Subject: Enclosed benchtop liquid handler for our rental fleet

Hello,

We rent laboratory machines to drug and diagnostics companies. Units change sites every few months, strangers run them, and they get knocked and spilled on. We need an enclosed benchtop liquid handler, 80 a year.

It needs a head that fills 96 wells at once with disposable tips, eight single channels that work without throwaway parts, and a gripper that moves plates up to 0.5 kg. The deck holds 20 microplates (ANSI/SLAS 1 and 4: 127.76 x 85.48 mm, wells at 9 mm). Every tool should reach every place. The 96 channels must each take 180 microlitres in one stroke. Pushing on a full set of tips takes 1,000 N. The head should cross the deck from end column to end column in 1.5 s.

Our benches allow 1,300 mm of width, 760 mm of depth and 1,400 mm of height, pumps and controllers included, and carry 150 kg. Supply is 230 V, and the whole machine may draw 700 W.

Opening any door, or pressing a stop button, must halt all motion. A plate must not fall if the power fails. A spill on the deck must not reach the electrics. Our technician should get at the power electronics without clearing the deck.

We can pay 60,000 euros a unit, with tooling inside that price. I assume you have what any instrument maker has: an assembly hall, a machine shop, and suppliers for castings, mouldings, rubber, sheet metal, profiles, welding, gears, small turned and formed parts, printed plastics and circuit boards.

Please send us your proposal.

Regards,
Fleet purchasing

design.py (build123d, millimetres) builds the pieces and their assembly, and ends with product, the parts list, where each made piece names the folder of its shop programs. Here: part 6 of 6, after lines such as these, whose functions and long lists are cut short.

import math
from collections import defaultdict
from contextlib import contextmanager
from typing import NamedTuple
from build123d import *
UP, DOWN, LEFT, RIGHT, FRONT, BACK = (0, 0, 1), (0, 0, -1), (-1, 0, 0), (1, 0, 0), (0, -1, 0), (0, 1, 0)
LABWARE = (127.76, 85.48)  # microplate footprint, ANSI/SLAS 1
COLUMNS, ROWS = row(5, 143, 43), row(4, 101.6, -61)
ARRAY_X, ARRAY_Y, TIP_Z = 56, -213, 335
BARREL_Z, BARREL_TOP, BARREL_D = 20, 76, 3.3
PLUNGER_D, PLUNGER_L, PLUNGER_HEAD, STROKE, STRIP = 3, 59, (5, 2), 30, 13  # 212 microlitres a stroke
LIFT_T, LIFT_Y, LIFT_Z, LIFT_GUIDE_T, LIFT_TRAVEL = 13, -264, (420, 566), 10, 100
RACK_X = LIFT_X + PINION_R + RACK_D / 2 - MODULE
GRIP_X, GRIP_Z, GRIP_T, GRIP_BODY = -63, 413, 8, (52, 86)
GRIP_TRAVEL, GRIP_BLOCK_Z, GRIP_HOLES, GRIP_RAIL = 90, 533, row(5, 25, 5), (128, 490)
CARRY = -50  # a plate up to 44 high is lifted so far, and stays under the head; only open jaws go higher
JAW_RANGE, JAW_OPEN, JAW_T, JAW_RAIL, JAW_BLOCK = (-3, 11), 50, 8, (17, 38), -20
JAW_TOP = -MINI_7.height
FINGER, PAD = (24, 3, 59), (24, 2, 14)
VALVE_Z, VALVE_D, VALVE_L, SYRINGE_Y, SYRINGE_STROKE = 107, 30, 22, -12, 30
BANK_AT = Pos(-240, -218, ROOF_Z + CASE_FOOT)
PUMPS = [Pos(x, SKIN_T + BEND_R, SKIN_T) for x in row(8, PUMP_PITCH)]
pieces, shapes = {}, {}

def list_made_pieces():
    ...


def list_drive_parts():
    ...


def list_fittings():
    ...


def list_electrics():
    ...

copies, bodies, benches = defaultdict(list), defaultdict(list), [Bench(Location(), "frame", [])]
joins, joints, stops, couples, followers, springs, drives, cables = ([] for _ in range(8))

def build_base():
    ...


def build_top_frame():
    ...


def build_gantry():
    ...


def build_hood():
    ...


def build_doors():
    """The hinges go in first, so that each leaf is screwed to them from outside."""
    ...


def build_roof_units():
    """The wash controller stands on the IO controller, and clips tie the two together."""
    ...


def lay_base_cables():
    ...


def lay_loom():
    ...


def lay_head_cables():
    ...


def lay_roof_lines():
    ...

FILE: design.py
if __name__ == "__main__":
    for stage in (list_made_pieces, list_drive_parts, list_fittings, list_electrics, build_base, build_top_frame, build_gantry, build_hood, build_doors, build_roof_units, lay_base_cables, lay_loom, lay_head_cables, lay_roof_lines):
        stage()
    assembly = Compound(children=[
        *copies["Base bar"],  # Base bar
        *copies["Dowel 4x12"],  # Dowel 4x12
        *copies["Base end"],  # Base end
        *copies["Cap screw M5x16"],  # Cap screw M5x16
        *copies["Side rib"],  # Side rib
        *copies["Cap screw M5x20"],  # Cap screw M5x20
        *copies["Post"],  # Post
        *copies["Post left"],  # Post left
        *copies["Cap screw M6x20"],  # Cap screw M6x20
        *copies["Post grommet"],  # Post grommet
        *copies["Earth tag"],  # Earth tag
        *copies["Button screw M4x8"],  # Button screw M4x8
        *copies["Pan"],  # Pan
        *copies["Mains filter"],  # Mains filter
        *copies["Button screw M4x6"],  # Button screw M4x6
        *copies["Safety relay"],  # Safety relay
        *copies["Fuse block"],  # Fuse block
        *copies["Motor supply"],  # Motor supply
        *copies["Motor supply cover"],  # Motor supply cover
        *copies["Washer 4x0.3"],  # Washer 4x0.3
        *copies["Logic supply"],  # Logic supply
        *copies["Logic supply cover"],  # Logic supply cover
        *copies["Motor drive"],  # Motor drive
        *copies["Standoff"],  # Standoff
        *copies["Motion board"],  # Motion board
        *copies["Button screw M3x6"],  # Button screw M3x6
        *copies["Earth stud"],  # Earth stud
        *copies["Earth nut"],  # Earth nut
        *copies["Button screw M4x10"],  # Button screw M4x10
        *copies["Front apron"],  # Front apron
        *copies["Rear apron"],  # Rear apron
        *copies["Mains inlet"],  # Mains inlet
        *copies["Fan"],  # Fan
        *copies["Serial port"],  # Serial port
        *copies["Button screw M4x12"],  # Button screw M4x12
        *copies["Stop apron"],  # Stop apron
        *copies["Stop button"],  # Stop button
        *copies["Stop button nut"],  # Stop button nut
        *copies["Vent apron"],  # Vent apron
        *copies["Side floor"],  # Side floor
        *copies["Overflow fitting"],  # Overflow fitting
        *copies["Overflow nut"],  # Overflow nut
        *copies["Basin shelf"],  # Basin shelf
        *copies["Foot switch"],  # Foot switch
        *copies["Countersunk screw M4x12"],  # Countersunk screw M4x12
        *copies["Shelf"],  # Shelf
        *copies["Levelling foot"],  # Levelling foot
        *copies["Shelf grommet"],  # Shelf grommet
        *copies["Deck"],  # Deck
        *copies["Deck seal"],  # Deck seal
        *copies["Countersunk screw M5x20"],  # Countersunk screw M5x20
        *copies["Locator"],  # Locator
        *copies["Locator seat"],  # Locator seat
        *copies["Button screw M3x8"],  # Button screw M3x8
        *copies["Basin"],  # Basin
        *copies["Basin fitting"],  # Basin fitting
        *copies["Rinse fitting"],  # Rinse fitting
        *copies["Basin lid"],  # Basin lid
        *copies["Cap screw M4x55"],  # Cap screw M4x55
        *copies["Top plate"],  # Top plate
        *copies["Cap screw M6x25"],  # Cap screw M6x25
        *copies["Cap screw M12x35"],  # Cap screw M12x35
        *copies["Lock sensor"],  # Lock sensor
        *copies["Beam"],  # Beam
        *copies["Cap screw M6x50"],  # Cap screw M6x50
        *copies["X rail"],  # X rail
        *copies["Cap screw M4x20"],  # Cap screw M4x20
        *copies["X block"],  # X block
        *copies["Bridge"],  # Bridge
        *copies["Dowel 4x10"],  # Dowel 4x10
        *copies["Y rail"],  # Y rail
        *copies["Y block"],  # Y block
        *copies["Carriage"],  # Carriage
        *copies["Cap screw M4x12"],  # Cap screw M4x12
        *copies["Y ball screw"],  # Y ball screw
        *copies["Y ball nut"],  # Y ball nut
        *copies["Nut block"],  # Nut block
        *copies["Y housing"],  # Y housing
        *copies["Bearing 7001 inner ring"],  # Bearing 7001 inner ring
        *copies["Bearing 7001 outer ring"],  # Bearing 7001 outer ring
        *copies["Bearing cap"],  # Bearing cap
        *copies["Cap screw M3x12"],  # Cap screw M3x12
        *copies["Lock nut M12"],  # Lock nut M12
        *copies["Bearing 6000 inner ring"],  # Bearing 6000 inner ring
        *copies["Bearing 6000 outer ring"],  # Bearing 6000 outer ring
        *copies["Gantry buffer"],  # Gantry buffer
        *copies["Buffer"],  # Buffer
        *copies["Y end block"],  # Y end block
        *copies["Sensor"],  # Sensor
        *copies["Servo"],  # Servo
        *copies["Servo shaft"],  # Servo shaft
        *copies["Coupling"],  # Coupling
        *copies["Set screw M4x6"],  # Set screw M4x6
        *copies["Cap screw M5x25"],  # Cap screw M5x25
        *copies["Cap screw M5x22"],  # Cap screw M5x22
        *copies["Back plate"],  # Back plate
        *copies["Z rail"],  # Z rail
        *copies["Z block"],  # Z block
        *copies["Z ball screw"],  # Z ball screw
        *copies["Z ball nut"],  # Z ball nut
        *copies["Z nut block"],  # Z nut block
        *copies["Z drive block"],  # Z drive block
        *copies["Bearing 7000 inner ring"],  # Bearing 7000 inner ring
        *copies["Bearing 7000 outer ring"],  # Bearing 7000 outer ring
        *copies["Z cap"],  # Z cap
        *copies["Cap screw M3x10"],  # Cap screw M3x10
        *copies["Lock nut M10"],  # Lock nut M10
        *copies["Bearing 608 inner ring"],  # Bearing 608 inner ring
        *copies["Bearing 608 outer ring"],  # Bearing 608 outer ring
        *copies["Z end block"],  # Z end block
        *copies["Z servo"],  # Z servo
        *copies["Z servo shaft"],  # Z servo shaft
        *copies["Z pulley"],  # Z pulley
        *copies["Set screw M3x4"],  # Set screw M3x4
        *copies["Z belt"],  # Z belt
        *copies["Slide"],  # Slide
        *copies["Gripper rail"],  # Gripper rail
        *copies["Gripper block"],  # Gripper block
        *copies["Cap screw M5x8"],  # Cap screw M5x8
        *copies["Gripper body"],  # Gripper body
        *copies["Jaw motor"],  # Jaw motor
        *copies["Jaw motor shaft"],  # Jaw motor shaft
        *copies["Jaw pinion"],  # Jaw pinion
        *copies["Set screw M2x3"],  # Set screw M2x3
        *copies["Gripper arm"],  # Gripper arm
        *copies["Lift nut"],  # Lift nut
        *copies["Jaw rail"],  # Jaw rail
        *copies["Cap screw M2x6"],  # Cap screw M2x6
        *copies["Jaw block"],  # Jaw block
        *copies["Cap screw M3x6"],  # Cap screw M3x6
        *copies["Jaw"],  # Jaw
        *copies["Finger"],  # Finger
        *copies["Cap screw M3x16"],  # Cap screw M3x16
        *copies["Finger pad"],  # Finger pad
        *copies["Cap screw M2x8"],  # Cap screw M2x8
        *copies["Jaw spring"],  # Jaw spring
        *copies["Cap screw M3x8"],  # Cap screw M3x8
        *copies["Lift bracket"],  # Lift bracket
        *copies["Lift motor"],  # Lift motor
        *copies["Lift motor shaft"],  # Lift motor shaft
        *copies["Cap screw M2.5x10"],  # Cap screw M2.5x10
        *copies["Cap screw M3x55"],  # Cap screw M3x55
        *copies["Board holder"],  # Board holder
        *copies["Cap screw M4x16"],  # Cap screw M4x16
        *copies["Spacer"],  # Spacer
        *copies["Gripper board"],  # Gripper board
        *copies["Syringe block"],  # Syringe block
        *copies["Mandrel"],  # Mandrel
        *copies["Plunger seal"],  # Plunger seal
        *copies["Seal plate"],  # Seal plate
        *copies["Stripper spring"],  # Stripper spring
        *copies["Column"],  # Column
        *copies["Stripper"],  # Stripper
        *copies["Button screw M3x10"],  # Button screw M3x10
        *copies["Retainer"],  # Retainer
        *copies["Plunger"],  # Plunger
        *copies["Plunger plate"],  # Plunger plate
        *copies["Head ball screw"],  # Head ball screw
        *copies["Head ball nut"],  # Head ball nut
        *copies["Bearing 696 inner ring"],  # Bearing 696 inner ring
        *copies["Bearing 696 outer ring"],  # Bearing 696 outer ring
        *copies["Motor plate"],  # Motor plate
        *copies["Head motor"],  # Head motor
        *copies["Head motor shaft"],  # Head motor shaft
        *copies["Idler stud"],  # Idler stud
        *copies["Idler"],  # Idler
        *copies["Head back"],  # Head back
        *copies["Dowel 4x20"],  # Dowel 4x20
        *copies["Countersunk screw M5x16"],  # Countersunk screw M5x16
        *copies["Cap screw M4x6"],  # Cap screw M4x6
        *copies["Head motor pulley"],  # Head motor pulley
        *copies["Head screw pulley"],  # Head screw pulley
        *copies["Head belt"],  # Head belt
        *copies["Lift frame"],  # Lift frame
        *copies["Channel motor"],  # Channel motor
        *copies["Channel motor shaft"],  # Channel motor shaft
        *copies["Pinion"],  # Pinion
        *copies["Lower guide"],  # Lower guide
        *copies["Rack sensor"],  # Rack sensor
        *copies["Rack"],  # Rack
        *copies["Upper guide"],  # Upper guide
        *copies["Rack flag"],  # Rack flag
        *copies["Needle"],  # Needle
        *copies["Rack fitting"],  # Rack fitting
        *copies["Dowel 4x16"],  # Dowel 4x16
        *copies["Head board"],  # Head board
        *copies["Manifold"],  # Manifold
        *copies["Channel valve"],  # Channel valve
        *copies["Manifold fitting"],  # Manifold fitting
        *copies["Cap screw M3x50"],  # Cap screw M3x50
        *copies["Head plug"],  # Head plug
        *copies["Cheek"],  # Cheek
        *copies["Cheek left"],  # Cheek left
        *copies["Y chain bracket"],  # Y chain bracket
        *copies["Y chain tray"],  # Y chain tray
        *copies["Chain link"],  # Chain link
        *copies["X ball screw"],  # X ball screw
        *copies["X ball nut"],  # X ball nut
        *copies["X housing"],  # X housing
        *copies["Motor cross plate"],  # Motor cross plate
        *copies["Cross plate"],  # Cross plate
        *copies["Cap screw M4x25"],  # Cap screw M4x25
        *copies["Cap screw M5x40"],  # Cap screw M5x40
        *copies["X chain tray"],  # X chain tray
        *copies["X chain bracket"],  # X chain bracket
        *copies["Cover"],  # Cover
        *copies["Skirt"],  # Skirt
        *copies["Cover rib"],  # Cover rib
        *copies["Roof bar"],  # Roof bar
        *copies["Roof tray"],  # Roof tray
        *copies["Roof grommet"],  # Roof grommet
        *copies["Hood panel"],  # Hood panel
        *copies["Door strike"],  # Door strike
        *copies["Button screw M4x16"],  # Button screw M4x16
        *copies["Hood end"],  # Hood end
        *copies["Tapping screw 3.5x13"],  # Tapping screw 3.5x13
        *copies["Pivot washer"],  # Pivot washer
        *copies["Pivot block"],  # Pivot block
        *copies["Pivot screw"],  # Pivot screw
        *copies["Rear panel"],  # Rear panel
        *copies["Handle"],  # Handle
        *copies["Lock barrel"],  # Lock barrel
        *copies["Lock plug"],  # Lock plug
        *copies["Lock nut"],  # Lock nut
        *copies["Button screw M3x12"],  # Button screw M3x12
        *copies["Lock cam"],  # Lock cam
        *copies["Top hinge"],  # Top hinge
        *copies["Side door"],  # Side door
        *copies["Door glide"],  # Door glide
        *copies["Door magnet"],  # Door magnet
        *copies["Front door"],  # Front door
        *copies["Roof ring"],  # Roof ring
        *copies["Bank tray"],  # Bank tray
        *copies["Pump face"],  # Pump face
        *copies["Pump shelf"],  # Pump shelf
        *copies["Countersunk screw M3x16"],  # Countersunk screw M3x16
        *copies["Pump rail"],  # Pump rail
        *copies["Pump block"],  # Pump block
        *copies["Pump sled"],  # Pump sled
        *copies["Pump nut"],  # Pump nut
        *copies["Bearing 695 inner ring"],  # Bearing 695 inner ring
        *copies["Bearing 695 outer ring"],  # Bearing 695 outer ring
        *copies["Pump lead screw"],  # Pump lead screw
        *copies["Pump motor"],  # Pump motor
        *copies["Pump motor shaft"],  # Pump motor shaft
        *copies["Pump pulley"],  # Pump pulley
        *copies["Pump belt"],  # Pump belt
        *copies["Pump valve"],  # Pump valve
        *copies["Valve plug"],  # Valve plug
        *copies["Syringe nut"],  # Syringe nut
        *copies["Syringe barrel"],  # Syringe barrel
        *copies["Syringe plunger"],  # Syringe plunger
        *copies["Valve fitting"],  # Valve fitting
        *copies["Valve motor"],  # Valve motor
        *copies["Valve motor shaft"],  # Valve motor shaft
        *copies["Cap screw M2.5x30"],  # Cap screw M2.5x30
        *copies["Thumb screw"],  # Thumb screw
        *copies["Pump board"],  # Pump board
        *copies["Case grommet"],  # Case grommet
        *copies["Bank lid"],  # Bank lid
        *copies["Tapping screw 2.9x6.5"],  # Tapping screw 2.9x6.5
        *copies["Case foot"],  # Case foot
        *copies["IO tray"],  # IO tray
        *copies["Controller board"],  # Controller board
        *copies["Case supply"],  # Case supply
        *copies["Case supply cover"],  # Case supply cover
        *copies["Washer 3x0.8"],  # Washer 3x0.8
        *copies["Button screw M3x4"],  # Button screw M3x4
        *copies["Case inlet"],  # Case inlet
        *copies["Rocker switch"],  # Rocker switch
        *copies["Lamp"],  # Lamp
        *copies["Lamp nut"],  # Lamp nut
        *copies["IO socket"],  # IO socket
        *copies["Round socket"],  # Round socket
        *copies["Socket nut"],  # Socket nut
        *copies["IO lid"],  # IO lid
        *copies["Tapping screw 4.2x13"],  # Tapping screw 4.2x13
        *copies["Wash tray"],  # Wash tray
        *copies["Sleeve"],  # Sleeve
        *copies["Wash valves"],  # Wash valves
        *copies["Vacuum pump"],  # Vacuum pump
        *copies["Pump contactor"],  # Pump contactor
        *copies["Intake filter"],  # Intake filter
        *copies["Exhaust barb"],  # Exhaust barb
        *copies["Panel coupling"],  # Panel coupling
        *copies["Panel nut"],  # Panel nut
        *copies["Wash partition"],  # Wash partition
        *copies["Partition grommet"],  # Partition grommet
        *copies["Wash lid"],  # Wash lid
        *copies["Wash pump base"],  # Wash pump base
        *copies["Wash pump motor"],  # Wash pump motor
        *copies["Wash pump head"],  # Wash pump head
        *copies["Wash pump bolt"],  # Wash pump bolt
        *copies["Wash pump screw"],  # Wash pump screw
        *copies["Wash pump barb"],  # Wash pump barb
        *copies["Tapping screw 4.2x16"],  # Tapping screw 4.2x16
        *copies["Hose clip"],  # Hose clip
        *copies["Case clip"],  # Case clip
    ])  # fmt: skip

    channels, syringes, valves = ([f"{name} {k}" for k in range(1, 9)] for name in ("channel", "syringe", "valve"))
    over = lambda column, line, tool=ARRAY_X: {"X": COLUMNS[column] - tool, "Y": ROWS[line] - ARRAY_Y}
    at_plate = {"gripper lift": -GRIP_TRAVEL, "Z": -48}
    port = lambda x, z: list((BANK_AT * PUMPS[0] * Pos(x, SYRINGE_Y, VALVE_Z + z)).position)
    flow = {"of": "water", "bar": 2, "in": port(0, -8), "out": port(*polar(8, 45)), "open": {"valve 1": 0}, "shut": {"valve 1": 65}, "bore": 1.4}
    seating = {"on": "Syringe block-1", "newtons": 1000, "way": UP, "at": [ARRAY_X, ARRAY_Y, TIP_Z + BARREL_Z]}  # 96 tips at once
    product = {
        "name": "Automated liquid handling workstation",
        "yearly": 80,
        "pieces": pieces,
        "bodies": dict(bodies),
        "joins": joins,
        "joints": joints,
        "stops": stops,
        "couples": couples,
        "followers": followers,
        "springs": springs,
        "drives": drives,
        # The 96 channels reach all 20 places; within X's travel the needles reach the four right columns, the gripper the four left.
        "tools": [
            {"on": "Syringe block-1", "at": [ARRAY_X, ARRAY_Y, TIP_Z], "payload_kg": 0.2},
            {"on": "Gripper body-1", "at": [GRIP_X, ARRAY_Y, GRIP_Z + JAW_TOP - FINGER[2]], "payload_kg": 0.5},
        ],
        # Rails. Mains, 230 V 6 A: inlet with fuse and switch, filter, both supplies. Pan, frame, deck and all four aprons are earthed by leads.
        # 48 V 7.3 A: motor supply, first contact of the safety relay, four drives (6 A, 15 A peak) for X, Y, Z and the plungers.
        # The motion board holds these motors to 250 W together.
        # 24 V 14.6 A: logic supply to the motion board and the relay (fan, sensors: 0.8 A); through the relay's second contact to the
        # Z brake (0.3 A) and the coil of the wash controller's contactor (0.1 A), and on through three 3 A fuses to the head and
        # gripper boards (2.4 A) and to two chains of four pump boards (2.5 A each; the second also drives the bank's fan, 0.1 A):
        # 8.7 A in all.
        # The stop button and the guards (six lock sensors and four foot switches, in series) are wired to the relay in two channels;
        # no processor lies between. The relay first calls the drives' quick stop, which halts X and Y from 500 mm/s within 10 mm,
        # and 0.2 s later takes the supply off all axes (IEC 60204-1, stop category 1): the brakes of Z and the gripper's lift
        # fall in, the contactor stops the wash and vacuum pumps, the channels' valves shut, and the jaws' spring keeps the plate.
        # Motion board: step and direction to the drives, the home sensors of X, Y and Z, the relay's status, brake and fan outputs, the bus.
        # The loom climbs the left rear post with the cores of the X, Y, Z and head motors, their encoders and the brake.
        # Head board, 12 V 2.5 A from 24 V: eight channel motors with encoders, rack sensors, valves, the plungers' sensor.
        # Gripper board: lift stepper with its brake, jaw motor and sensor. Each pump board: its two steppers, their encoders and the sensor.
        # Each roof controller has its own inlet with fuse, earth studs in tray and lid, a 24 V 4.5 A supply, and a board for its
        # sockets, which it holds to 2 A together, or for its pumps and valves.
        "cables": cables,
        "order": benches[0].steps,
        "show": [
            {"move": {f"{door} lock": -90 for door in ("left side", "left front", "right front", "right side")}, "seconds": 0.4},
            {"move": {**over(0, 2), **dict.fromkeys(valves, 135)}, "seconds": 1},
            {"move": {"Z": -110, **dict.fromkeys(syringes, -SYRINGE_STROKE)}, "seconds": 1},
            {"move": {"plungers": STROKE}, "seconds": 1.5},
            {"move": {"Z": 0}, "seconds": 0.8},
            {"move": over(4, 0), "seconds": 1.2},
            {"move": {"Z": -110, **dict.fromkeys(syringes, 0)}, "seconds": 1},
            {"move": {"plungers": 0}, "seconds": 1.5},
            {"move": {"Z": 0}, "seconds": 0.8},
            {"move": {**over(2, 1, RACK_X), **dict.fromkeys(valves, 0)}, "seconds": 0.9},
            {"move": {**dict.fromkeys(channels, -LIFT_TRAVEL), "Z": -47}, "seconds": 1},
            {"move": dict.fromkeys(syringes, -SYRINGE_STROKE), "seconds": 1},
            {"move": dict.fromkeys(channels, 0), "seconds": 1},
            {"move": over(2, 1, GRIP_X), "seconds": 0.6},
            {"move": at_plate, "seconds": 0.9},
            {"move": {"jaws": JAW_OPEN - LABWARE[1] / 2}, "seconds": 0.3},
            {"move": {"gripper lift": CARRY, "Z": 0}, "seconds": 0.5},
            {"move": over(1, 2, GRIP_X), "seconds": 0.5},
            {"move": at_plate, "seconds": 0.5},
            {"move": {"jaws": 0}, "seconds": 0.3},
            {"move": {"gripper lift": 0, "Z": 0}, "seconds": 0.9},
        ],
        "spec": {"size": [1170, 690, 1260], "grams": 120000, "volts": 230, "watts": 700, "flows": [flow], "loads": [seating]},
    }
